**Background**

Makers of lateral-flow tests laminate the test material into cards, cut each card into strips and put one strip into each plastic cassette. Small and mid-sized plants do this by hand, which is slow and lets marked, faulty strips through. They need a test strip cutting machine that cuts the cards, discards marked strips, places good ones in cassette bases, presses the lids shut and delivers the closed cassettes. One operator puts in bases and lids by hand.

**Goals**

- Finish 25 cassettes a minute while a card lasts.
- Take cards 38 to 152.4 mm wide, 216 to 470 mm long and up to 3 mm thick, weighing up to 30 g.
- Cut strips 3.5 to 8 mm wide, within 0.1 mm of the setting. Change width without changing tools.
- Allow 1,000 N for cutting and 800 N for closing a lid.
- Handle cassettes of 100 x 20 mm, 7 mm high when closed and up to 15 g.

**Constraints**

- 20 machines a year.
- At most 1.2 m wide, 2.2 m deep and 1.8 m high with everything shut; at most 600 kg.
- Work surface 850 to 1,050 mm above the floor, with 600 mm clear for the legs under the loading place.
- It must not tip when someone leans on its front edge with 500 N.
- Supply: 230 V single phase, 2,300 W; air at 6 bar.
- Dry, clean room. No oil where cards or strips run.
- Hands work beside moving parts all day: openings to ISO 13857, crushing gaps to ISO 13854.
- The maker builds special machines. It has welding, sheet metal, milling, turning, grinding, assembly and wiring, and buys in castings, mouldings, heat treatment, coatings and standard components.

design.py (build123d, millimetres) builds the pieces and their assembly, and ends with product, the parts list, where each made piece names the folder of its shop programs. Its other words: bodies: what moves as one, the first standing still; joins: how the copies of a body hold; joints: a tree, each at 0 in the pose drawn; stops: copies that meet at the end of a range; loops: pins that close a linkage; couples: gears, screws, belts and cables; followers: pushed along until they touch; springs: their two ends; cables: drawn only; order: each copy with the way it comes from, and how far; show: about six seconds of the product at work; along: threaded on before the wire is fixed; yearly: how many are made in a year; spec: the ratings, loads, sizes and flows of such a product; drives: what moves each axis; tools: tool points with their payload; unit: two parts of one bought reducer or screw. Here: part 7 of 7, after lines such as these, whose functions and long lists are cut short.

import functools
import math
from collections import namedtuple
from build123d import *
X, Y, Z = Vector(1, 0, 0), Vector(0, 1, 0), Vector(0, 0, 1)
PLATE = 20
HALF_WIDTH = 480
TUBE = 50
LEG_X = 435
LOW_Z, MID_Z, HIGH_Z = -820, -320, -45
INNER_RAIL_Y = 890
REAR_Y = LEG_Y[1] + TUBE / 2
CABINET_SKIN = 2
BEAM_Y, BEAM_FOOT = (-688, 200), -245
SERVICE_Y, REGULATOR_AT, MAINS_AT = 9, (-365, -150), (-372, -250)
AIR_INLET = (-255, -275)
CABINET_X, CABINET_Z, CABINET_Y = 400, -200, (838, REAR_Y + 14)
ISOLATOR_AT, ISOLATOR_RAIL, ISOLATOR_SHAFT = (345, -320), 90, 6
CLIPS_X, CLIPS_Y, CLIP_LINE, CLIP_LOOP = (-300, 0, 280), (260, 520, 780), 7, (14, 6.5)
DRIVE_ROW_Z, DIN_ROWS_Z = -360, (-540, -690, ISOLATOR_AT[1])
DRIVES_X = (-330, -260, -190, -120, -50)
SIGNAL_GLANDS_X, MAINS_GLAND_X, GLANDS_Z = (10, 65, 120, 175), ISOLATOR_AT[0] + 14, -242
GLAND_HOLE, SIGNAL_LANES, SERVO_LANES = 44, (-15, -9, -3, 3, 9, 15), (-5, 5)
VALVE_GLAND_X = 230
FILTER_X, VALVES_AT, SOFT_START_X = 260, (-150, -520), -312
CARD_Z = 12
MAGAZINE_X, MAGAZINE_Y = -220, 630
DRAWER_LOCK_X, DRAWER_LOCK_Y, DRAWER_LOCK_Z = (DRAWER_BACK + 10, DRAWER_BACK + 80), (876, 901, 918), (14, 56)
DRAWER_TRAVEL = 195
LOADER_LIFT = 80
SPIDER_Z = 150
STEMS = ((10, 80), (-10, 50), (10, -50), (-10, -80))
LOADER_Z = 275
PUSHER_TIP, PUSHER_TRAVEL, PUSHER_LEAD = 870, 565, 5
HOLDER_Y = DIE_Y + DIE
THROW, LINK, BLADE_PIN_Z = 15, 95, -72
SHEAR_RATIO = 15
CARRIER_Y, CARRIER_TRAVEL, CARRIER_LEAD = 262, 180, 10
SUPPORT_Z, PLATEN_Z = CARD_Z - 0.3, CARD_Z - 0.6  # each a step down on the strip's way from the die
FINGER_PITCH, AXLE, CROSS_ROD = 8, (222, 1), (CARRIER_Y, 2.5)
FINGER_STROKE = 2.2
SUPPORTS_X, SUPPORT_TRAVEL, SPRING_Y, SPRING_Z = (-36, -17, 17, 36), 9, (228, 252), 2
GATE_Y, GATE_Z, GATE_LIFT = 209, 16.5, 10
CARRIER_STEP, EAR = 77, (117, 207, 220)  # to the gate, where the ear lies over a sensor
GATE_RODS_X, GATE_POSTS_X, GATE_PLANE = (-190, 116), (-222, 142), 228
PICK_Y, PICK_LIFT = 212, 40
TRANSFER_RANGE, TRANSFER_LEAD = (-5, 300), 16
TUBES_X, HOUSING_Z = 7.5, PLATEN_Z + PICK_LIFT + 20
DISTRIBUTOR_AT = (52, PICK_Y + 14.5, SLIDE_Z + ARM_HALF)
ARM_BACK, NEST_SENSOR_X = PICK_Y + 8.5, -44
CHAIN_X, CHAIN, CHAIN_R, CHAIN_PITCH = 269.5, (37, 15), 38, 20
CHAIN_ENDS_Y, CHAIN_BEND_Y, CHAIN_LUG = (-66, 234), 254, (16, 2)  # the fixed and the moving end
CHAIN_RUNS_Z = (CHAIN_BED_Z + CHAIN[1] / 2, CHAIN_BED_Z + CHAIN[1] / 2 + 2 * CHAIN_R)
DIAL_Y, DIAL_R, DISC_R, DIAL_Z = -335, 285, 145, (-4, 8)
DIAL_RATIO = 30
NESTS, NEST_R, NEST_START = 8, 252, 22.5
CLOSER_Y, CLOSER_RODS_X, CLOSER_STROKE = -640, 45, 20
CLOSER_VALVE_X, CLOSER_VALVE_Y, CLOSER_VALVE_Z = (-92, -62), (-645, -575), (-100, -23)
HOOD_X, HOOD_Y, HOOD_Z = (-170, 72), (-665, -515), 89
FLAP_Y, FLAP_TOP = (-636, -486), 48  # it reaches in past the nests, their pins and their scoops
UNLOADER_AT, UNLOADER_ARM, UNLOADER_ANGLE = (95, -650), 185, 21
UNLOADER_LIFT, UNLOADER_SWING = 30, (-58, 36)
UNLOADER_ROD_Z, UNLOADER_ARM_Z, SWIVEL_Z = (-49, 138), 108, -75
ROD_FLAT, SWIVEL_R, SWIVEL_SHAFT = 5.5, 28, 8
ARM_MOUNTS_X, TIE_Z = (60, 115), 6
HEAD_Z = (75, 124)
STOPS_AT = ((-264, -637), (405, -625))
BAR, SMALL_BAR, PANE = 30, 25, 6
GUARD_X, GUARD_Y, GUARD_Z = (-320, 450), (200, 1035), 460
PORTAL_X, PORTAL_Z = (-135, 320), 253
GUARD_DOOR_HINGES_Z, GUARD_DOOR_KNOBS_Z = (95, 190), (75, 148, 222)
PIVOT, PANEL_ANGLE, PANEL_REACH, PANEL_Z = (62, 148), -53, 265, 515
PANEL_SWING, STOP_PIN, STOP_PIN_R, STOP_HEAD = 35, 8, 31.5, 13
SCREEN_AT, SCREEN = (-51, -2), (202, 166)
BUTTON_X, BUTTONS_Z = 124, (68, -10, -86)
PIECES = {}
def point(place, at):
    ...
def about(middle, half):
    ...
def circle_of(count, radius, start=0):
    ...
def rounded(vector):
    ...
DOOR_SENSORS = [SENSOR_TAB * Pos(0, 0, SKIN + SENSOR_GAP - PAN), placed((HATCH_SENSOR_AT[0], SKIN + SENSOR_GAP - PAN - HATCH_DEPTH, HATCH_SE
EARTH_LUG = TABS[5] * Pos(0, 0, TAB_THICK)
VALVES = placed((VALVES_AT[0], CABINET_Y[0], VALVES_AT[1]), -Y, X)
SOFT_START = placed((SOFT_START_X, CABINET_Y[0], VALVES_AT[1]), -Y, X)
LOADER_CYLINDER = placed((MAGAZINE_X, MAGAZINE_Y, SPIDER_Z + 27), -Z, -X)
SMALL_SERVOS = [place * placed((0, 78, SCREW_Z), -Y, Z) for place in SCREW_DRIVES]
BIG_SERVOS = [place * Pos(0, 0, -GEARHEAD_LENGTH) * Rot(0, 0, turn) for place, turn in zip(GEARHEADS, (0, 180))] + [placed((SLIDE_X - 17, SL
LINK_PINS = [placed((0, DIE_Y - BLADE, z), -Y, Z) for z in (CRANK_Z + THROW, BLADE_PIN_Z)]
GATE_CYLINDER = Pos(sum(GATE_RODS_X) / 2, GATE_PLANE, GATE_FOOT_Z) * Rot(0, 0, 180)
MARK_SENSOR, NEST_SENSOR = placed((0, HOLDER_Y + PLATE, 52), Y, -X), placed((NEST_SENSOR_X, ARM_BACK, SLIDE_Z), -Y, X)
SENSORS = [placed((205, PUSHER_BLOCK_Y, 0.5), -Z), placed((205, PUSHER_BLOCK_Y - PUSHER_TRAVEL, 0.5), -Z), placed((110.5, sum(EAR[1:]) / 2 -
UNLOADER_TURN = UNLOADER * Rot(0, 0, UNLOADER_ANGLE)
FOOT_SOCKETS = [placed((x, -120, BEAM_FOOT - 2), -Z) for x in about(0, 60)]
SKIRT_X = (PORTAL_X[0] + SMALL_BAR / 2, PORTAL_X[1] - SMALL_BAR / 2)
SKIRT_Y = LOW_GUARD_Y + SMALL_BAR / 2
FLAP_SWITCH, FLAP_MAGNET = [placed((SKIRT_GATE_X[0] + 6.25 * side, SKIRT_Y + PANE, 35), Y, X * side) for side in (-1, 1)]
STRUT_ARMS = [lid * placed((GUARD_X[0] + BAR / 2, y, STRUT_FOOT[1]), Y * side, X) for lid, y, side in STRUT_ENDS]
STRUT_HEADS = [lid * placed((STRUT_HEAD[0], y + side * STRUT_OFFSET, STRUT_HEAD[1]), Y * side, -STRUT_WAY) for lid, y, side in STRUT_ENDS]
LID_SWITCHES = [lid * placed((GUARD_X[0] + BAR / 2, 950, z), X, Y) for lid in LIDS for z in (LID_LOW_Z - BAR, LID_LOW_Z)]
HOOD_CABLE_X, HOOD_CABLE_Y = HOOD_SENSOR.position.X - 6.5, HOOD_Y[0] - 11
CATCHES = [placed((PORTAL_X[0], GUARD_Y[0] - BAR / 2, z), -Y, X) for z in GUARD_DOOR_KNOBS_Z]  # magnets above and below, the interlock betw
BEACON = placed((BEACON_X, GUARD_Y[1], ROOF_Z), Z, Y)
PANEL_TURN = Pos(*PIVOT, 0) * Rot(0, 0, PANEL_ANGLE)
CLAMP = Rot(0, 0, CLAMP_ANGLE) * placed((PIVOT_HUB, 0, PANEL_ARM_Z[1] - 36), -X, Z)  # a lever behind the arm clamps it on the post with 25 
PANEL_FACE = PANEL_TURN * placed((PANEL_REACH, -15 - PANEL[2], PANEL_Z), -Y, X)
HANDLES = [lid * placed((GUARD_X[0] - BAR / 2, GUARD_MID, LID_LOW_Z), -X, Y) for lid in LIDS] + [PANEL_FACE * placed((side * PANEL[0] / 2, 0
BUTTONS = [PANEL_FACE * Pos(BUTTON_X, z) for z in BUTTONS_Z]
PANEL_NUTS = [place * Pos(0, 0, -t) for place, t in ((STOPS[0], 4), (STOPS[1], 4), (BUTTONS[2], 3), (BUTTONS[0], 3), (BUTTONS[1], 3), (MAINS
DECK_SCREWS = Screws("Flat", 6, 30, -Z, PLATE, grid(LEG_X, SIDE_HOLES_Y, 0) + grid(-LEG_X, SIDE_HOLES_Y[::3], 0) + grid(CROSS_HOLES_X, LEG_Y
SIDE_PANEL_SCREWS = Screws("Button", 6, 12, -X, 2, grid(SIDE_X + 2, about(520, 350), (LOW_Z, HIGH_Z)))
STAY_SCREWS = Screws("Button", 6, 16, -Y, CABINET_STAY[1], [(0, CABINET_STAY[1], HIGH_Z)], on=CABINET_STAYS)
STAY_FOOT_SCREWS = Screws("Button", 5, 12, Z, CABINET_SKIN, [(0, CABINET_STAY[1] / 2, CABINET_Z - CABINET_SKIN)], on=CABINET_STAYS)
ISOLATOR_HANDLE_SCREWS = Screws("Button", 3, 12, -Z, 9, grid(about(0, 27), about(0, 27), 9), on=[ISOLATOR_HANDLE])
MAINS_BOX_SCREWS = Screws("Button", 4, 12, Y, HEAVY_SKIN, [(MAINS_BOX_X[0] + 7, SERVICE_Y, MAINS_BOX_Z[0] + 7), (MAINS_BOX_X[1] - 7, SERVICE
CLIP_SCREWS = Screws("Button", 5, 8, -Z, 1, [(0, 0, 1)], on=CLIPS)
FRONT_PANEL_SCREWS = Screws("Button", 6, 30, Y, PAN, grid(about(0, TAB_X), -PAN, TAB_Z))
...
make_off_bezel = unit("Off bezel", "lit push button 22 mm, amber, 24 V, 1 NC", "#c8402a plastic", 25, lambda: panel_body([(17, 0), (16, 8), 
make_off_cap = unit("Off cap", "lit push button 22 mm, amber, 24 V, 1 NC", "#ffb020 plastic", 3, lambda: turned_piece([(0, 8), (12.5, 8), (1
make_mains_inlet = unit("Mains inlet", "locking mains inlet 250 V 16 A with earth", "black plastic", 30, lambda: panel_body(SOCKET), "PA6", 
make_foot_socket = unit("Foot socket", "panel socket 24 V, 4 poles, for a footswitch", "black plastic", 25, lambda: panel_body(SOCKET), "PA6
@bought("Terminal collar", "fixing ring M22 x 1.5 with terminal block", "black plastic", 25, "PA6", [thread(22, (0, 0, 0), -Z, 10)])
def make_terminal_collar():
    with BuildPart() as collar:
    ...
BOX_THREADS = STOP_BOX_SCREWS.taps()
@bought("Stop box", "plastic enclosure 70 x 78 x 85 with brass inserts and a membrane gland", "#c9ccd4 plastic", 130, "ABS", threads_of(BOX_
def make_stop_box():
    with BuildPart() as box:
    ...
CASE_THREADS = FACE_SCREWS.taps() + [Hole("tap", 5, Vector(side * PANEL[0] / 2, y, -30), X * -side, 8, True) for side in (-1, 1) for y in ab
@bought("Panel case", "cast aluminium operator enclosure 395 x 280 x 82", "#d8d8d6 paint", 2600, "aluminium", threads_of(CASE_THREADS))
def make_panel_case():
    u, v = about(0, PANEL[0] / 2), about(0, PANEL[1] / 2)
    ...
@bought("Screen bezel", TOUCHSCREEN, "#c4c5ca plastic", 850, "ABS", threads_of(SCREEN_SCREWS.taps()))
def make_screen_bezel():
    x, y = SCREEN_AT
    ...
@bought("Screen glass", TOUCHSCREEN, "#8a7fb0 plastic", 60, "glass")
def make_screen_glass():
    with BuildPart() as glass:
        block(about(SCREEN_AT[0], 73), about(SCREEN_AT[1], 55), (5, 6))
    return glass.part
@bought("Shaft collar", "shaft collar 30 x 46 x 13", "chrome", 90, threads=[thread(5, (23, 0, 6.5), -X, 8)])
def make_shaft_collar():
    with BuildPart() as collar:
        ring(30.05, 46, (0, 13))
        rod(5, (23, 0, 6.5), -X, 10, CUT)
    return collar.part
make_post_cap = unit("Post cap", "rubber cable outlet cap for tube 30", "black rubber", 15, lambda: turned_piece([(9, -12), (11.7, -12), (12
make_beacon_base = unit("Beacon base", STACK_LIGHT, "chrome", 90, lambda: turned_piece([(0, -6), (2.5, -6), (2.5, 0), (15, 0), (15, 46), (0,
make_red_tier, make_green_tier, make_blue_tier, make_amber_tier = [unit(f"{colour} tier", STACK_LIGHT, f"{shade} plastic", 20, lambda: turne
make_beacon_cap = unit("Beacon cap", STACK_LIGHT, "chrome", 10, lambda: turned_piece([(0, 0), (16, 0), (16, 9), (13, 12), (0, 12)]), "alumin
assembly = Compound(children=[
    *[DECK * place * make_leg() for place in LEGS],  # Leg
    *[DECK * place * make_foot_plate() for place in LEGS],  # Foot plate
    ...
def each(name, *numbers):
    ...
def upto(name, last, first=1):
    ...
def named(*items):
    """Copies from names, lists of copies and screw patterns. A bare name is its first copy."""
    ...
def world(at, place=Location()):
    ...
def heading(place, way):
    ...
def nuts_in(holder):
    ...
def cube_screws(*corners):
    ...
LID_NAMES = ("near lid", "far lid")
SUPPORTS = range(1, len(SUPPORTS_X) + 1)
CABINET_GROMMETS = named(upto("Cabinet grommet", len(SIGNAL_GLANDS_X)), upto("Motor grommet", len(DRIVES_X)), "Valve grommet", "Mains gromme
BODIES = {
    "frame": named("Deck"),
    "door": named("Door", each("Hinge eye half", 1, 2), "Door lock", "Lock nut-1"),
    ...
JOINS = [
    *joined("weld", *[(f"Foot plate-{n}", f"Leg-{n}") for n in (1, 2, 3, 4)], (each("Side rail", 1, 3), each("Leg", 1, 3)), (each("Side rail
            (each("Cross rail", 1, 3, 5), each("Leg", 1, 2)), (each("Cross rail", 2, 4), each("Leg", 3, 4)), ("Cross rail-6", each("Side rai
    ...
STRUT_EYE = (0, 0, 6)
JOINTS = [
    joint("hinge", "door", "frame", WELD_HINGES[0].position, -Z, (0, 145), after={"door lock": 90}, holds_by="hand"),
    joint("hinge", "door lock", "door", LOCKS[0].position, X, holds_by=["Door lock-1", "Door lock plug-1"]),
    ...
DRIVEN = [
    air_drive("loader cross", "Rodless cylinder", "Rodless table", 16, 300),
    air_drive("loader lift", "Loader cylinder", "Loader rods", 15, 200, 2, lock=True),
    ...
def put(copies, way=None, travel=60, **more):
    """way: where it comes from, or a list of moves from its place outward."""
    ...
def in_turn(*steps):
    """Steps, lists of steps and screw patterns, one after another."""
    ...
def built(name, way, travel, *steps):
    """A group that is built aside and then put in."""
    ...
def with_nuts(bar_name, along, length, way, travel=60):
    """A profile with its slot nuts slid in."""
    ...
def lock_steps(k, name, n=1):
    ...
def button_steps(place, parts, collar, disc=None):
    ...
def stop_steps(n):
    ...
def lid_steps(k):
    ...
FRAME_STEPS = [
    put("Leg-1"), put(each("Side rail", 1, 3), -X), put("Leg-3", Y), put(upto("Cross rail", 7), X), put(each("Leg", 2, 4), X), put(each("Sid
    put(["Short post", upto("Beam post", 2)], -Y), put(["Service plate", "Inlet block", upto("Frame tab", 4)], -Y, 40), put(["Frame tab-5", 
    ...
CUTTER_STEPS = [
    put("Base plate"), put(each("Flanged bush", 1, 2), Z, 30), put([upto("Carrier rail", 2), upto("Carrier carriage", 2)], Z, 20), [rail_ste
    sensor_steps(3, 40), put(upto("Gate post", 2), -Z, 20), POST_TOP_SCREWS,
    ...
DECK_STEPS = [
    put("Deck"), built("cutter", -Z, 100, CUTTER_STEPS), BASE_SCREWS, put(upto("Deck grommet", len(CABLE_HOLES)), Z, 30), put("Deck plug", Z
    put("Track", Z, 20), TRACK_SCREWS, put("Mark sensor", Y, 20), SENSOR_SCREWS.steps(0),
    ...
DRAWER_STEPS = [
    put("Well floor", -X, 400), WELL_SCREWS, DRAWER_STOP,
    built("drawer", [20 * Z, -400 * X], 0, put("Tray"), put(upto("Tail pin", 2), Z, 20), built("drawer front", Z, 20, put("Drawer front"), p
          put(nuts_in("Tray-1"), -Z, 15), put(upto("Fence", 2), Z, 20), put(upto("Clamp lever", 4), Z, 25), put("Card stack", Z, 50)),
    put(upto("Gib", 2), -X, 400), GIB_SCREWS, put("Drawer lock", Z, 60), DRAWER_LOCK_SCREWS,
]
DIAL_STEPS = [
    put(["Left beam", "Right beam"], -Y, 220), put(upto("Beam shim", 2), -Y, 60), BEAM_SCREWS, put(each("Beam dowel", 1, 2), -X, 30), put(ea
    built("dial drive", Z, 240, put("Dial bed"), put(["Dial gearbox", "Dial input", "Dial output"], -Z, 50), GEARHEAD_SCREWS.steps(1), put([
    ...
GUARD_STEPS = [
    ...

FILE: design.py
    built("low guard", [-10 * Y, 300 * Z], 0, put("Low front rail-1"), put(nuts_in("Low front rail-1"), X, 430), with_nuts("Left low post-1", Z, PORTAL_Z, -X, 20), put("Right low post", X, 20), FRONT_BAR_SCREWS, put("Low front pane", Z, 150), put("Low front rail-2", Z, 20), put(upto("Small cube", 2), Z, 30),
          with_nuts("Low side rail-1", Y, 420, Y, 20), with_nuts("Low side rail-2", Y, 420, Y, 20), put(each("Low side rail", 3, 4), Y, 20), LOW_RAIL_SCREWS, cube_screws(18, 19), put(["Low top pane", "Low side pane"], Y, 420),
          put("Front skirt", Y, 10), SKIRT_SCREWS.steps(0, 1, 2), put("Left skirt", X, 10), put("Right skirt", -X, 10), SKIRT_SCREWS.steps(*range(3, 9)), put("Pane grommet-2", -Z, 10), put("Flap switch", Y, 10),
          built("skirt flap", Y, 20, put("Skirt flap"), put(["Post leaf-3", "Door leaf-3"], Y, 20), DOOR_LEAF_SCREWS.steps(2), put("Door nut-3", -Y, 15)), SKIRT_LEAF_SCREW),
    put("Flap magnet", [50 * Y, 50 * Z, -400 * X]), PORTAL_RAIL_SCREWS, CUBE_SCREWS[4][2], CUBE_SCREWS[5][2], put(upto("Guard foot", 2), -X, 20), GUARD_FOOT_BOLTS, GUARD_FOOT_SCREWS, put([upto("Door catch", 2), "Door switch"], -Y, 15),
    built("guard door", -X, 30, put("Guard door"), put([upto("Post leaf", 2), upto("Door leaf", 2)], -X, 20), DOOR_LEAF_SCREWS.steps(0, 1), put(upto("Door nut", 2), X, 15), put(upto("Door knob", 3), -X, 15), KNOB_SCREWS), FIXED_LEAF_SCREWS.steps(*LAST_LEAVES),
    put(["Front left pane", "Front right pane", "Rear left pane", "Rear right pane"], Z, 430), put("Pane grommet-1", Y, 10), put("Front header", Z, 20), with_nuts("Rear header-1", -X, 60, Z, 20), HEADER_SCREWS, put(upto("Cube", 4), Z, 40), cube_screws(0, 1, 2, 3),
    put(["Front left gasket", "Front right gasket", "Low front gasket"], -Y, 20), put(["Rear left gasket", "Rear right gasket"], Y, 20), put("Low top gasket", Z, 20), put("Low side gasket", X, 20),
    with_nuts("Spine-1", Y, SPINE, Z, 40), SPINE_SCREWS, [put(f"Strut arm-{k + 1}", heading(arm, Z), 40) for k, arm in enumerate(STRUT_ARMS)],
    STRUT_ARM_SCREWS, put(["Front sill-1", "Rear sill-1", "Long sill-1"], Z, 70), put("Front sill-2", Z, 40), with_nuts("Rear sill-2", Y, 120, Z, 40), with_nuts("Long sill-2", -Y, 120, Z, 40), SILL_SCREWS,
    put("Guard switch-1", X, 20), put("Guard switch-2", -X, 20), LID_SWITCH_SCREWS.steps(0, 2), put(["Beacon base", "Red tier", "Green tier", "Blue tier", "Amber tier", "Beacon cap"], Z, 15),
    put("Pivot bracket", -Y, 20), PIVOT_BRACKET_SCREWS, lid_steps(0), lid_steps(1),
]
PANEL_OUT = heading(PANEL_FACE, Z)
PANEL_STEPS = [
    put(upto("Stop pin", 2), Z, 25), put("Pivot post", Z, 70), PIVOT_SET_SCREWS, put("Thrust washer", Z, 140),
    built("panel", Z, 140, put("Panel case"), put("Case grommet", PANEL_OUT, 10), put("Panel arm", -PANEL_OUT, 20), SWING_STOP, PANEL_ARM_SCREWS, put("Handle-3", heading(HANDLES[2], Z), 20), put("Handle-4", heading(HANDLES[3], Z), 20), HANDLE_SCREWS.steps(2, 3),
          built("panel face", PANEL_OUT, 60, put("Panel face"), put(["Screen bezel", "Screen glass"], PANEL_OUT, 50), SCREEN_SCREWS, stop_steps(3), button_steps(BUTTONS[0], ["Start bezel", "Start cap"], 4), button_steps(BUTTONS[1], ["Off bezel", "Off cap"], 5)), FACE_SCREWS),
    put("Drag screw", heading(PANEL_TURN * CLAMP, -Z), 20), put("Wave washer", Z, 80), put("Shaft collar", Z, 80), COLLAR_SET_SCREW, put("Post cap", Z, 20),
]
COVER_STEPS = [
    built("box floor", [-55 * Y, -60 * Z], 0, put("Box floor"), button_steps(FOOT_SOCKETS[0], "Foot socket-1", 7), button_steps(FOOT_SOCKETS[1], "Foot socket-2", 8)), BOX_FLOOR_SCREWS, put("Box front", -Y, 10), BOX_FRONT_SCREWS,
    put(upto("Panel spacer", 4), -Y, 20), built("front panel", -Y, 40, put("Front panel"), put("Safety sensor-2", Y, 30), put("Sensor nut-7", -Y, 20), put("Sensor nut-8", Y, 50), put([upto("Hinge pin half", 4, 3), upto("Hinge eye half", 4, 3)], -Y, 20), put("Hatch", -Y, 30), lock_steps(1, "Hatch lock")), FRONT_PANEL_SCREWS,
    put("Side panel", X, 30), SIDE_PANEL_SCREWS,
    built("rear door", [-18 * X, 60 * Y], 0, put("Rear panel"), put([upto("Hinge pin half", 6, 5), upto("Hinge eye half", 6, 5)], -X, 20), lock_steps(2, "Door lock", 2), put("Door seal", -Y, 30)),
    put("Isolator handle", Y, 30), ISOLATOR_HANDLE_SCREWS,
]


# ---- Cables and hoses

BEND = 4  # radius of a corner, in diameters
LANES_BACK = REAR_Y - 24


def spot(body, at, way):
    return [body, world(at), rounded(Vector(way).normalized())]


def laid(d, corners, body="frame"):
    """A run that is tied to one body, with its corners rounded."""
    corners = [Vector(at) for at in corners]
    ways = [(b - a).normalized() for a, b in zip(corners, corners[1:])]
    through = [spot(body, corners[0], ways[0])]
    for corner, before, after in zip(corners[1:], ways, ways[1:]):
        half = math.radians(before.get_angle(after)) / 2
        reach = BEND * d * math.tan(half)
        crown = [spot(body, corner + (after - before).normalized() * BEND * d * (1 / math.cos(half) - 1), before + after)] if half > 0.3 else []
        through += [spot(body, corner - before * reach, before), *crown, spot(body, corner + after * reach, after)]
    through.append(spot(body, corners[-1], ways[-1]))
    return [entry for entry, last in zip(through, [None] + through) if not last or math.dist(entry[1], last[1]) > 0.5]


def cable(d, finish, *runs):
    """Runs are lists of corners on the frame, or (body, corners); between two runs the cable hangs free."""
    return {"d": d, "finish": finish, "through": [entry for run in runs for entry in (laid(d, run[1], run[0]) if isinstance(run, tuple) else laid(d, run))]}

def twin_hose(shift, *runs):
    """The two hoses of a cylinder and the lead of its reed switches, side by side; all end on the same faces."""
    def beside(side, d=4, finish="blue plastic"):
        moved = [(run[0], [Vector(at) + Vector(shift) * side for at in run[1]]) if isinstance(run, tuple) else ("frame", [Vector(at) + Vector(shift) * side for at in run]) for run in runs]
        for corners, end, near in ((moved[0][1], 0, 1), (moved[-1][1], -1, -2)):
            way = (corners[end] - corners[near]).normalized()
            corners[end] -= way * way.dot(Vector(shift) * side)
        return cable(d, finish, *moved)
    return [beside(-1), beside(1), beside(2.6, 3, "grey plastic")]


def socket(place, size, length, k):
    """The motor plug (0) or the encoder plug (1) of a servo."""
    return point(place, (size / 2 + 10, 0, -(0.45 * length, length - 11)[k]))


def servo_cables(drive_number, place, size, length, way):
    """way gives the corners from the plug to the drive's lane."""
    found = []
    for k, (d, finish) in enumerate(((7, "orange plastic"), (6, "green plastic"))):
        lane, drop = DRIVES_X[drive_number] + SERVO_LANES[k], CABINET_Y[0] + 60 + 40 * k
        plug = socket(place, size, length, k)
        found.append(cable(d, finish, [plug, *way(plug, lane, 10 * k), (lane, drop, GLANDS_Z), (lane, drop, DRIVE_ROW_Z + 74)]))
    return found


def signal(k, *runs, y=700, to=None):
    """A 24 V cable from a sensor, switch or lamp through lane k to the terminals; a data cable goes on to its socket."""
    lane, last, back = SIGNAL_GLANDS_X[k // len(SIGNAL_LANES)] + SIGNAL_LANES[k % len(SIGNAL_LANES)], Vector(runs[-1][-1]), LANES_BACK
    over = [(lane, last.Y, last.Z)] if last.Y > y else []
    inside = [(lane, back, GLANDS_Z), (lane, back, to.Z), (to.X, back, to.Z), to] if to else [(lane, CABINET_Y[0] + 28, GLANDS_Z), (lane, CABINET_Y[0] + 28, DIN_ROWS_Z[0] + 30)]
    return cable(5, "green plastic" if to else "grey plastic", *runs[:-1], [*runs[-1], *over, (lane, max(y, last.Y), GLANDS_Z), *inside])


def front_of(name, across=0, up=0):
    """A terminal on the front of a unit in the cabinet."""
    row, x = DIN_MODULES[name]
    depth = {"PLC": 80, "Safety relay": 115, "Terminals": 48, "Contactor": 90, "Power supply": 115, "Breaker": 72, "Isolator": 80}[name[:-2]]
    return Vector(x + across, CABINET_Y[0] + CABINET_SKIN + depth, DIN_ROWS_Z[row] + up)


def drive_plug(k, row):
    return Vector(DRIVES_X[k], CABINET_Y[0] + CABINET_SKIN + 138, DRIVE_ROW_Z + 45 * row)


def link(d, finish, a, b, y):
    return cable(d, finish, [a, (a.X, y, a.Z), (b.X, y, b.Z), b])


def safe_valve(k, *corners):
    """Both channels of a valve, and its monitor, to the safety relay."""
    lane, last, to, back = VALVE_GLAND_X + SERVO_LANES[k], Vector(corners[-1]), front_of("Safety relay-1", -14, 10 * k - 8), LANES_BACK + 12 + 6 * k
    return cable(5, "grey plastic", [*corners[:-1], (lane, last.Y, last.Z), (lane, max(last.Y, 700), GLANDS_Z), (lane, back, GLANDS_Z), (lane, back, to.Z), (to.X, back, to.Z), to])


def valve(k, z):
    return VALVES_AT[0] - 90 + 18 * k, CABINET_Y[0] - 62, VALVES_AT[1] + z


def from_valve(k, z, y, *corners):
    x, _, height = valve(k, z)
    return [valve(k, z), (x, y, height), *corners]


def forward(k, x, *corners):
    """From a valve along the left of the drive box."""
    return from_valve(k, 35, 480, (x, 340, -215), *corners)


def tail(k):
    return point((SENSORS + DOOR_SENSORS)[k], (0, 0, 60))


def collar_end(k, across=0):
    return point(PANEL_NUTS[k], (across, 0, -44))


def on_panel(*corners):
    return "panel", [point(PANEL_FACE, at) for at in corners]


def past_chain(k, z):
    """Down the low guard's right side, clear of the drag chain, and back under the deck."""
    x, y, side, under, lane = PANEL_HOLE[0], PANEL_HOLE[1] + 5.2 * (k - 2), SKIRT_X[1] - 12, -98 - 6 * k, 306 + 8 * k
    return [(side, y, z), (side, y, 95), (x, y, 45), (x, y, under), (lane, 230, under), (lane, 560, under)]


def panel_cable(k, start, **more):
    (u, v), (x, y) = circle_of(3, 3, 90)[k], PIVOT
    return signal(19 + k, on_panel(*start, (u - 160, v + 30, -60), (u - 160, v + 30, -115), (-200, v + 30, -115)), [(x + u, y + v, PIVOT_Z[1] + 25), (x + u, y + v, 228 - 3 * k), *past_chain(3 - k, 228 - 3 * k)], **more)


def on_unloader(*corners):
    return "unloader arm", [point(UNLOADER_TURN, at) for at in corners]


def loader_loop(start, reach, z, stem):
    x, y = MAGAZINE_X + STEMS[stem][0], MAGAZINE_Y + STEMS[stem][1]
    return cable(6, "yellow plastic", ("loader head", [start, (start[0], MAGAZINE_Y + reach, start[2]), (start[0], MAGAZINE_Y + reach, z), (x, y, z), (x, y, SPIDER_Z + 48)]))


def chain_line(k, finish, *corners):
    """A hose or lead from the valve terminal through the drag chain to the transfer arm."""
    x, y, (low, high), fixed, turn = CHAIN_X + 5 * (k - 2), 652 - 6 * k, CHAIN_RUNS_Z, CHAIN_ENDS_Y[0], PICK_Y + 5 * (1 - k)
    supply = from_valve(9 + k // 3, 14 - 6 * k, y, (x, y, VALVES_AT[1] + 14 - 6 * k), (x, CHAIN_HOLE[1], -300), (x, CHAIN_HOLE[1], low - 40), (x, fixed - 42, low - 40), (x, fixed - 42, low), (x, fixed, low))
    bend = [(x, CHAIN_BEND_Y + u, low + CHAIN_R + v) for u, v in circle_of(12, CHAIN_R / math.cos(math.pi / 12), -75)[:6]]
    return cable(4, finish, supply, ("transfer", [(x, CHAIN_BEND_Y, low), *bend, (x, turn, high), (corners[0], turn, high), *corners[1:]]))


DIAGONAL, CROSSWISE, FILTER_Y = (1.7, 1.7, 1.7), (1.7, -1.7, 1.7), CABINET_Y[0] + CABINET_SKIN + 53
HOSE_Z = UNLOADER_ARM_Z + 10 + TIE_Z
MAINS_WAY = Vector(CLIP_LINE - LEG_X + CLIP_LOOP[0], INNER_RAIL_Y - CLIP_LOOP[0], HIGH_Z - TUBE / 2 - CLIP_LOOP[1])  # the corner between the two rows of clips

# Supply and drives:
# 230 V 10 A: mains inlet in its box, cable clipped under the top rails, isolator (worked from outside, interlocked with the rear door), breaker C10, filter, then the 24 V supply and, through both contactors in series, the five servo drives.
# Earth runs from the inlet to a stud on the frame inside the same box, and in each cable to the earth terminals on the DIN rail.
# 24 V 10 A: power supply to the terminals, and from there, each through its fuse, to PLC, safety relay, valve terminal, sensors, drawer lock, drives, touchscreen and stack light (6 A in all).
# Drives 1 to 5 (8.4 A peak): pusher and carrier 100 W (3 A peak), transfer and dial 200 W (4.5 A), shear 400 W (8 A); each has an orange motor cable, 4 x 0.75 mm2, and a green encoder cable.
# The motor cables of dial and shear have 2 x 0.34 mm2 more, for their brakes (24 V 0.3 A), which their drives switch.
# One grey cable runs from the safety relay through all five drives: 24 V for logic and brakes, and both channels of safe torque off.
# The drives limit the pusher to 100 N, the carrier to 200 N (30 N m of yaw on blocks that bear 72) and the shear to 27 N m. The dial, at which hands work, is safely limited to 15 N m (53 N at its rim) and 150 degrees a second.
# One bus (green) runs from the PLC through the drives to the valve terminal; the touchscreen has its own Ethernet cable to the PLC.
# Safety relay, on two channels each: the three stop buttons in series, both lids, guard door, side door, hatch, drawer lock, skirt flap, and the one switch between hood and hood flap. It drops both contactors, safe torque off, the soft-start valve and the closer valve.
# The start button's second contact resets it, through the contactors' mirror contacts. The drawer stays locked until the loader is up in its end lock and all axes stand.
# PLC inputs: five proximity switches, mark sensor, buttons, footswitch sockets. PLC outputs: stack light, button lamp. Each has a grey cable to the terminals.
# Air, 6 bar: coupling, regulator, soft-start valve, valve terminal; two hoses to each cylinder, one to each ejector or cup. The terminal's throttles set each speed.
# After a reset the soft-start valve fills the system slowly, so that each actuator creeps to its valve's position before it gets full pressure.
# The closer comes down at 0.3 bar (75 N with its weight). Only when two reed switches show the safety relay that the pad is within 4 of its closed height, where no finger fits, does the closer valve give full pressure; it vents 80 from the cylinder.
# The dial steps only after the closer has reached its closed height, so a lid that stays proud stops the machine before the exit slot.
# Its regulator plates set the closer's force and hold both drives of the unloader, which is open to hands, at 2 bar.
# Its inputs take the reed switches, the nest sensor and the vacuum switches, which tell that a card, strip or cassette is held; the loader's shares the lead of the lift's reed switches.
CABLES = [
    cable(9, "black rubber", [collar_end(5), (MAINS_AT[0], 150, MAINS_AT[1]), (MAINS_WAY.X, 150, MAINS_WAY.Z), MAINS_WAY, (MAINS_GLAND_X, MAINS_WAY.Y, MAINS_WAY.Z), (MAINS_GLAND_X, 770, MAINS_WAY.Z), (MAINS_GLAND_X, 770, GLANDS_Z),
                              (MAINS_GLAND_X, 990, GLANDS_Z), (MAINS_GLAND_X, 990, ISOLATOR_AT[1]), front_of("Isolator-1", 14)]),
    cable(3, "green and yellow plastic", [collar_end(5) + X * 8, collar_end(5) + Vector(8, 18, 0), point(EARTH_LUG, (0, 33, 52)), point(EARTH_LUG, (0, 33, 3)), point(EARTH_LUG, (0, 19, 3))]),
    link(6, "black rubber", front_of("Isolator-1", -14), front_of("Breaker-1", 8), 960),
    link(6, "black rubber", front_of("Breaker-1", -8), Vector(FILTER_X, FILTER_Y, DRIVE_ROW_Z - 45), 975),
    link(6, "black rubber", Vector(FILTER_X, FILTER_Y, DRIVE_ROW_Z), front_of("Power supply-1", 15), 990),
    link(6, "black rubber", Vector(FILTER_X, FILTER_Y, DRIVE_ROW_Z + 45), front_of("Contactor-2", 12, 10), 1010),
    link(6, "black rubber", front_of("Contactor-2", -12), front_of("Contactor-1", 12), 960),
    link(6, "black rubber", front_of("Contactor-1", -12), drive_plug(0, -1) - Z * 8, 1020),
    *[link(6, "black rubber", drive_plug(k, -1) + Z * (8 - 16 * (k % 2)), drive_plug(k + 1, -1) + Z * (8 - 16 * (k % 2)), 1005) for k in range(4)],
    *[link(5, "green plastic", drive_plug(k, 1) + Z * (8 - 16 * (k % 2)), drive_plug(k + 1, 1) + Z * (8 - 16 * (k % 2)), 1002) for k in range(4)],
    *[link(5, "grey plastic", drive_plug(k, 0) + Z * (8 - 16 * (k % 2)), drive_plug(k + 1, 0) + Z * (8 - 16 * (k % 2)), 1002) for k in range(4)],
    link(5, "green plastic", front_of("PLC-1", -60, 10), drive_plug(0, 1) - Z * 8, 1028),
    link(5, "grey plastic", front_of("Power supply-1", -15), front_of("Terminals-1", 0, -10), 982),
    link(8, "grey plastic", front_of("Terminals-1", -40, -10), front_of("PLC-1", 40, -10), 995),
    link(10, "grey plastic", front_of("Terminals-1", -80, 10), front_of("Safety relay-1", 12, 14), 1000),
    link(5, "grey plastic", front_of("Safety relay-1", 0, 4), drive_plug(4, 0) + Z * 8, 1022),
    link(4, "grey plastic", front_of("Safety relay-1", -6, -18), front_of("Contactor-1", 0, 14), 975),
    link(4, "grey plastic", front_of("Safety relay-1", 6, -18), front_of("Contactor-2", -8, 14), 983),

    *servo_cables(0, SMALL_SERVOS[0], 40, 85, lambda plug, lane, k: [(plug.X, plug.Y, 85 + k), (257 + k, 965, 85 + k), (257 + k, 965, -140 - k), (257 + k, 780 - k, -140 - k), (lane, 780 - k, -140 - k), (lane, 780 - k, GLANDS_Z)]),
    *servo_cables(1, BIG_SERVOS[2], 60, 80, lambda plug, lane, k: [(284.5 + 1.1 * k, plug.Y, plug.Z), (284.5 + 1.1 * k, 424.5, 60), (284.5 + 1.1 * k, 424.5, -85 - k), (284.5 + 1.1 * k, 640 + k, -85 - k), (lane, 640 + k, -85 - k), (lane, 640 + k, GLANDS_Z)]),
    *servo_cables(2, SMALL_SERVOS[1], 40, 85, lambda plug, lane, k: [(plug.X, plug.Y, -130), (lane, plug.Y + 60, GLANDS_Z)]),
    *servo_cables(3, BIG_SERVOS[1], 60, 100, lambda plug, lane, k: [(lane, plug.Y, plug.Z), (lane, plug.Y + 110, BEAM_FOOT + 9), (lane, 100, BEAM_FOOT + 9), (lane, 200, GLANDS_Z)]),
    *servo_cables(4, BIG_SERVOS[0], 60, 135, lambda plug, lane, k: [(plug.X, plug.Y, k - 270), (lane, plug.Y + 70, k - 270), (lane, plug.Y + 160, GLANDS_Z)]),

    signal(0, [(VALVES_AT[0] + 100, CABINET_Y[0] - 18, VALVES_AT[1]), (-10, CABINET_Y[0] - 18, VALVES_AT[1]), (-10, CABINET_Y[0] - 18, -300), (-10, 700, -300)]),
    signal(1, [(VALVES_AT[0] + 100, CABINET_Y[0] - 18, VALVES_AT[1] - 20), (1, CABINET_Y[0] - 18, VALVES_AT[1] - 20), (1, CABINET_Y[0] - 18, -300), (1, 700, -300)], to=drive_plug(4, 1) + Z * 8),
    signal(2, [tail(5), tail(5) + X * 28, (-390, 110, -330), (-390, 560, -330)]),
    signal(3, [tail(6), tail(6) + Y * 65, (-240, 200, -330), (-240, 560, -330)]),
    signal(4, [collar_end(0), (*STOPS_AT[0], -85), (-155, STOPS_AT[0][1], -85), (-155, -500, -195), (-155, 480, -195)]),
    signal(5, ("hood", [(HOOD_CABLE_X, y, HOOD_Z + z) for y, z in ((sum(FLAP_Y) / 2 - 35, 11), (-605, 11), (-622, TIE_Z), (HOOD_Y[0] + 6, TIE_Z))] + [(HOOD_CABLE_X - 28, HOOD_Y[0] + 6, HOOD_Z + TIE_Z)]),
           [(*WING_HOLES[1][:2], 20), (*WING_HOLES[1][:2], -45), (-185, -560, -45), (-149, -450, -195), (-149, 480, -195)]),
    signal(6, [tail(4), (-143, DIAL_Y, -195), (-143, 480, -195)]),
    signal(7, [collar_end(1), (*STOPS_AT[1], -85), (320, STOPS_AT[1][1], -85), (280, -540, -60), (100, -540, -60), (-100, -450, -110), (-137, -400, -110), (-135, -300, -110), (-137, -200, -195), (-137, 480, -195)]),
    signal(8, [collar_end(6), (-60, -120, -170), (-131, -40, -195), (-131, 480, -195)]),
    signal(9, [collar_end(7), (60, -120, -170), (-125, 0, -195), (-125, 480, -195)]),
    signal(10, [point(BEACON, (15, 0, 12)), point(BEACON, (38, 0, 12)), (BEACON_HOLE[0], GUARD_Y[1] + 30, 380), (BEACON_HOLE[0], GUARD_Y[1] + 30, BEACON_HOLE[1]), (BEACON_HOLE[0], 966, BEACON_HOLE[1]), (BEACON_HOLE[0], 966, -135), (BEACON_HOLE[0], 730, -135)]),
    signal(11, [point(LID_SWITCHES[0], (-25, 0, 13)), point(LID_SWITCHES[0], (-25, 0, 36)), (-272, 954, 10), (-272, 954, -120), (-266, 745, -120)]),
    signal(12, [(DRAWER_LOCK_X[1], 888, 35), (-215, 888, 35), (-215, 930, 35), (-267, 962, 35), (-267, 962, -105), (-255, 760, -105)]),
    signal(13, [tail(3), tail(3) + Y * 200]),
    signal(14, [tail(2), (tail(2).X, tail(2).Y, -140), (tail(2).X + 20, 300, -140), (tail(2).X + 20, 560, -140)]),
    signal(15, [tail(1), (tail(1).X, tail(1).Y, -140), (tail(1).X, 560, -140)]),
    signal(16, [tail(0), (tail(0).X, tail(0).Y, -120), (tail(0).X, 720, -120)]),
    signal(17, [point(MARK_SENSOR, (0, 10, 10)), point(MARK_SENSOR, (0, 33, 10)), (240, HOLDER_Y + PLATE + 10, 85), (270, 440, 85), (284.5, 435.5, 30), (284.5, 435.5, -50), (225, 520, -140), (225, 560, -140)]),
    signal(18, [point(LID_SWITCHES[2], (25, 0, 13)), point(LID_SWITCHES[2], (25, 0, 45)), (295.5, 435.5, 45), (295.5, 435.5, -55), (238, 520, -150), (238, 560, -150)]),
    panel_cable(0, [(SCREEN_AT[0] - SCREEN[0] / 2 + 14, 33, -25), (-160, 33, -25)]),
    panel_cable(1, [(SCREEN_AT[0] - SCREEN[0] / 2 + 14, 20, -18), (-162.6, 20, -18)], to=front_of("PLC-1", -40, 10)),
    panel_cable(2, [(BUTTON_X - 10, BUTTONS_Z[0], -37), (70, BUTTONS_Z[0], -37), (70, 28.5, -60), (-60, 28.5, -60)]),
    signal(22, [point(CATCHES[1], (10.4, 0, 6)), (-100, 179, GUARD_DOOR_KNOBS_Z[1]), (-100, 179, 234), (250, 179, 234), *past_chain(4, 234)]),
    signal(23, [point(FLAP_SWITCH, (3, 0, 6)) + Z * 9, (FLAP_SWITCH.position.X - 3, SKIRT_Y + PANE + 6, 234), (SKIRT_X[1] - 12, SKIRT_Y + PANE + 6, 234), *past_chain(0, 234)]),
    *[cable(3, "grey plastic", on_panel((BUTTON_X + 10, a + 6, -37), (BUTTON_X + 30, a + 6, -37), (BUTTON_X + 30, b - 6, -37), (BUTTON_X + 10, b - 6, -37))) for a, b in zip(BUTTONS_Z[1:], BUTTONS_Z)],

    cable(8, "blue plastic", [(AIR_INLET[0], SERVICE_Y + 42, AIR_INLET[1]), (AIR_INLET[0], 100, AIR_INLET[1]), (REGULATOR_AT[0], 100, REGULATOR_AT[1] - 8), (REGULATOR_AT[0], SERVICE_Y, REGULATOR_AT[1] - 8)]),
    cable(8, "blue plastic", [(REGULATOR_AT[0], SERVICE_Y, REGULATOR_AT[1] + 32), (REGULATOR_AT[0], 700, REGULATOR_AT[1] + 32), (REGULATOR_AT[0], CABINET_Y[0] - 16, VALVES_AT[1]), point(SOFT_START, (-20, 0, 16))]),
    cable(8, "blue plastic", [point(SOFT_START, (20, 0, 16)), point(VALVES, (-100, 0, 16))]),
    safe_valve(0, point(SOFT_START, (0, 35, 30)), point(SOFT_START, (0, 90, 30)), (SOFT_START_X, 750, -430), (190, 750, -430)),
    safe_valve(1, (-77, CLOSER_VALVE_Y[1], -45), (-77, -540, -45), (-119, -450, -195), (-119, 500, -195), (-119, 590, -215), (190, 590, -215)),
    *twin_hose(CROSSWISE, from_valve(0, -40, 680, (294, 680, -560), (294, 794, -560), (294, 794, 330), (120, 675, 330), (120, 675, LOADER_Z), (70, 675, LOADER_Z))),
    *twin_hose(CROSSWISE, from_valve(1, -28, 695, (303, 695, -548), (303, 804, -548), (303, 804, 345), (-110, 790, 345), (-110, 790, 370)), ("loader slide", [(MAGAZINE_X, MAGAZINE_Y, 370), point(LOADER_CYLINDER, (0, 0, -60 - LOADER_LIFT))])),
    cable(6, "yellow plastic", from_valve(2, -16, 720, (305, 720, -536), (305, 794, -536), (305, 794, 40), (325, 640, 240), (100, 600, 330), (100, 575, 262), (225, 565, 235), (205, 560, 175), (90, 555, 168)),
          ("loader slide", [(-170, 555, 255), (-282, 555, 255), (-282, 600, 295), (MAGAZINE_X - 27, MAGAZINE_Y - 5, 295)])),
    cable(6, "yellow plastic", ("loader slide", [(MAGAZINE_X - 27, MAGAZINE_Y + 4, 280), (-285, MAGAZINE_Y + 4, 280), (-285, MAGAZINE_Y + 15, 236), (-285, MAGAZINE_Y + 50, 236)]), ("loader head", [(-285, 790, 212), (-280, 790, 186), (-272, 700, 190), (-272, MAGAZINE_Y + 19, 190)])),
    cable(3, "grey plastic", ("loader slide", [(MAGAZINE_X - 27, MAGAZINE_Y + 4, 287), (-291, MAGAZINE_Y + 4, 287), (-291, MAGAZINE_Y + 15, 236), (-291, MAGAZINE_Y + 50, 236)]), ("loader head", [(-291, 790, 212), (-286, 790, 192), (-272, 700, 197), (-272, MAGAZINE_Y + 19, 197)])),
    loader_loop((-268, MAGAZINE_Y + 19, 168), 150, 228, 0), loader_loop((-259, MAGAZINE_Y + 19, 178), 100, 232, 1), loader_loop((-259, MAGAZINE_Y - 19, 190), -100, 240, 2), loader_loop((-268, MAGAZINE_Y - 19, 180), -150, 232, 3),
    *twin_hose(DIAGONAL, from_valve(3, 20, 420, (-85, 330, -320), (-85, 265, -140), (GATE_CYLINDER.position.X, 265, -140), (GATE_CYLINDER.position.X, GATE_PLANE + 14.5, -140))),
    *twin_hose(DIAGONAL, forward(4, -156, (-156, -480, -215), (-77, -520, -80), (-77, CLOSER_VALVE_Y[1], -80))),
    *twin_hose(DIAGONAL, [(CLOSER_VALVE_X[1], CLOSER_VALVE_Y[1] - 9, -90), (0, CLOSER_VALVE_Y[1] - 9, -90), (0, CLOSER_Y + 32.75, -90)]),
    *twin_hose(DIAGONAL, forward(5, -146, (-146, -520, -215), (138, -560, -195), (138, UNLOADER_AT[1] + 27, -195))),
    *twin_hose(DIAGONAL, forward(6, -136, (-136, -480, -215), (UNLOADER_AT[0], -520, -180), (UNLOADER_AT[0], -540, -180)), ("unloader slide", [(UNLOADER_AT[0], -605, -100), (UNLOADER_AT[0], UNLOADER_AT[1] + SWIVEL_R, -100)])),
    cable(4, "clear", forward(7, -127, (-127, -440, -215), (128, -480, -150), (*WING_HOLES[0][:2], -60), (*WING_HOLES[0][:2], 5)),
          on_unloader((14, 28, 90), (14, 28, HOSE_Z), (40, 0, HOSE_Z), (UNLOADER_ARM - 36, 0, HOSE_Z), (UNLOADER_ARM - 36, 0, HEAD_Z[1] + 38), (UNLOADER_ARM, 0, HEAD_Z[1] + 38), (UNLOADER_ARM, 0, HEAD_Z[1] + 14))),
    *twin_hose(DIAGONAL, from_valve(8, 35, 480, (40, 330, -300), (91, 280, -195), (91, 195, -195)), ("carrier", [(91, CARRIER_Y - 24, -80), (91, CARRIER_Y, -80), (45, CARRIER_Y, -80), (45, CARRIER_Y, -30), (13.75, CARRIER_Y, -30)])),
    chain_line(0, "black plastic", TWIN[10][0] / 2), chain_line(1, "black plastic", TWIN[10][0] / 2), chain_line(2, "grey plastic", TWIN[10][0] / 2),
    chain_line(3, "black plastic", 160, *[Vector(DISTRIBUTOR_AT) + Vector(x, y, 8) for x, y in ((83, -24), (43, 0), (TUBES_X + 6, 0))]),
    chain_line(4, "grey plastic", NEST_SENSOR_X, point(NEST_SENSOR, (0, 20, 10)), point(NEST_SENSOR, (0, 10, 10))),
    *[cable(4, "yellow plastic", ("transfer", [Vector(DISTRIBUTOR_AT) + Vector(x, y, 8) for y in (-6, -35)]), ("pickup", [(x, PICK_Y - 50, HOUSING_Z + 35), (x, PICK_Y - 50, HOUSING_Z + 11), (x, PICK_Y - 22, HOUSING_Z + 11)])) for x in about(0, TUBES_X)],
]

product = {
    "name": "Test strip cut-and-place machine",
    "yearly": 20,

    "pieces": PIECES,
    "bodies": BODIES,
    "joins": JOINS,
    "joints": JOINTS,
    "stops": [{"joint": "drawer", "at": at, "between": named("Tray", DRAWER_STOP)} for at in (0, DRAWER_TRAVEL)] + [{"joint": "closer", "at": CLOSER_STROKE, "between": named(HEIGHT_SCREW, "Closer guide")}]
             + [{"joint": "panel", "at": at, "between": named(SWING_STOP, f"Stop pin-{k + 1}")} for k, at in enumerate(about(0, PANEL_SWING))],
    "loops": [
        {"between": ["link", "blade"], "at": world(STRUT_EYE, LINK_PINS[1]), "axis": [0, 1, 0]},
        {"between": ["finger piston", "fingers"], "type": "slot", "along": [0, 1, 0], "at": world((0, *CROSS_ROD)), "axis": [1, 0, 0]},
        *[{"between": [f"strut tube {k + 1}", LID_NAMES[k // 2]], "at": world(STRUT_EYE, head), "axis": [0, 1, 0]} for k, head in enumerate(STRUT_HEADS)],
    ],
    "couples": [
        {"follows": "pusher screw", "drive": "pusher", "ratio": 360 / PUSHER_LEAD, "between": named("Pusher screw", "Pusher nut"), "unit": True},
        {"follows": "carrier screw", "drive": "carrier", "ratio": 360 / CARRIER_LEAD, "between": named("Carrier screw", "Carrier nut"), "unit": True},
        {"follows": "transfer screw", "drive": "transfer", "ratio": 360 / TRANSFER_LEAD, "between": named("Slide screw", "Slider"), "unit": True},
        {"follows": "shear rotor", "drive": "crank", "ratio": SHEAR_RATIO, "between": named("Shear input", "Shear output"), "unit": True},
        {"follows": "dial rotor", "drive": "dial", "ratio": -DIAL_RATIO, "between": named("Dial input", "Dial output"), "unit": True},
    ],
    "followers": [{"joint": f"support {n}", "between": [f"Support-{n}", "Blade-1"], "toward": -1} for n in SUPPORTS],
    "springs": [{"copy": f"Support spring-{k + 1}", "from": ["carrier", world((x, SPRING_Y[0], SPRING_Z))], "to": [f"support {k + 1}", world((x, SPRING_Y[1], SPRING_Z))]} for k, x in enumerate(SUPPORTS_X)],
    "drives": DRIVEN,
    "tools": [
        {"on": "Loader stem-1", "at": world((MAGAZINE_X, MAGAZINE_Y, CARD_Z + LOADER_LIFT)), "payload_kg": 0.03},
        {"on": "Pickup tube-1", "at": world((0, PICK_Y, PLATEN_Z + PICK_LIFT)), "payload_kg": 0.001},
        {"on": "Unloader cup-1", "at": world((UNLOADER_ARM, 0, HEAD_Z[0] - 30), UNLOADER_TURN), "payload_kg": 0.015},
    ],
    "cables": CABLES,
    "order": in_turn(FRAME_STEPS, built("deck", Z, 400, DECK_STEPS), DECK_SCREWS, DRAWER_STEPS, DIAL_STEPS, GUARD_STEPS, PANEL_STEPS, COVER_STEPS),
    "show": [
        {"move": {"loader lift": 64, "dial": NEST_START}, "seconds": 0.4},
        {"move": {"loader lift": 0}, "seconds": 0.3},
        {"move": {"loader cross": -MAGAZINE_X}, "seconds": 0.6},
        {"move": {"loader lift": LOADER_LIFT - 1}, "seconds": 0.3},
        {"move": {"loader lift": 0}, "seconds": 0.3},
        {"move": {"loader cross": 0, "pusher": PUSHER_TRAVEL / 2 + 10}, "seconds": 1.2},
        {"move": {"crank": 180}, "seconds": 0.2},
        {"move": {"finger lift": FINGER_STROKE}, "seconds": 0.1},
        {"move": {"crank": 360}, "seconds": 0.2},
        {"move": {"carrier": CARRIER_STEP}, "seconds": 0.3},
        {"move": {"pickup": PICK_LIFT - 1}, "seconds": 0.2},
        {"move": {"pickup": 0, "finger lift": 0}, "seconds": 0.2},
        {"move": {"transfer": PICK_Y - DIAL_Y - NEST_R, "carrier": 0, "gate": GATE_LIFT, "unloader swing": UNLOADER_SWING[1]}, "seconds": 0.5},
        {"move": {"pickup": PICK_LIFT - 6, "closer": CLOSER_STROKE, "unloader lift": UNLOADER_LIFT, "gate": 0}, "seconds": 0.4},
        {"move": {"pickup": 0, "closer": 0, "unloader lift": 0}, "seconds": 0.4},
        {"move": {"transfer": 0, "unloader swing": UNLOADER_SWING[0], "dial": NEST_START + 360 / NESTS}, "seconds": 0.6},
    ],
    "spec": {
        "grams": 540000, "volts": 230, "watts": 2300, "size": [2 * HALF_WIDTH, None, 1600],
        "work": [{"drive": "crank", "by": "motor", "out": "blade", "travel": 2 * THROW, "newtons": 1000, "rated": 17900}],
        "flows": [
            {"of": "air", "bar": 6, "bore": 6, "in": world((AIR_INLET[0], SERVICE_Y - 40, AIR_INLET[1])), "out": world((AIR_INLET[0], SERVICE_Y + 40, AIR_INLET[1]))},
            {"of": "air", "bar": 0.6, "bore": 1, "in": world((-TUBES_X, PICK_Y, HOUSING_Z - 18)), "out": world((0, 0, 12), HOSE_FITTINGS[0])},
            {"of": "air", "bar": 0.6, "bore": 1.5, "in": world((UNLOADER_ARM, 0, HEAD_Z[0] - 28), UNLOADER_TURN), "out": world((0, 0, 12), HOSE_FITTINGS[2])},
        ],
    },
}
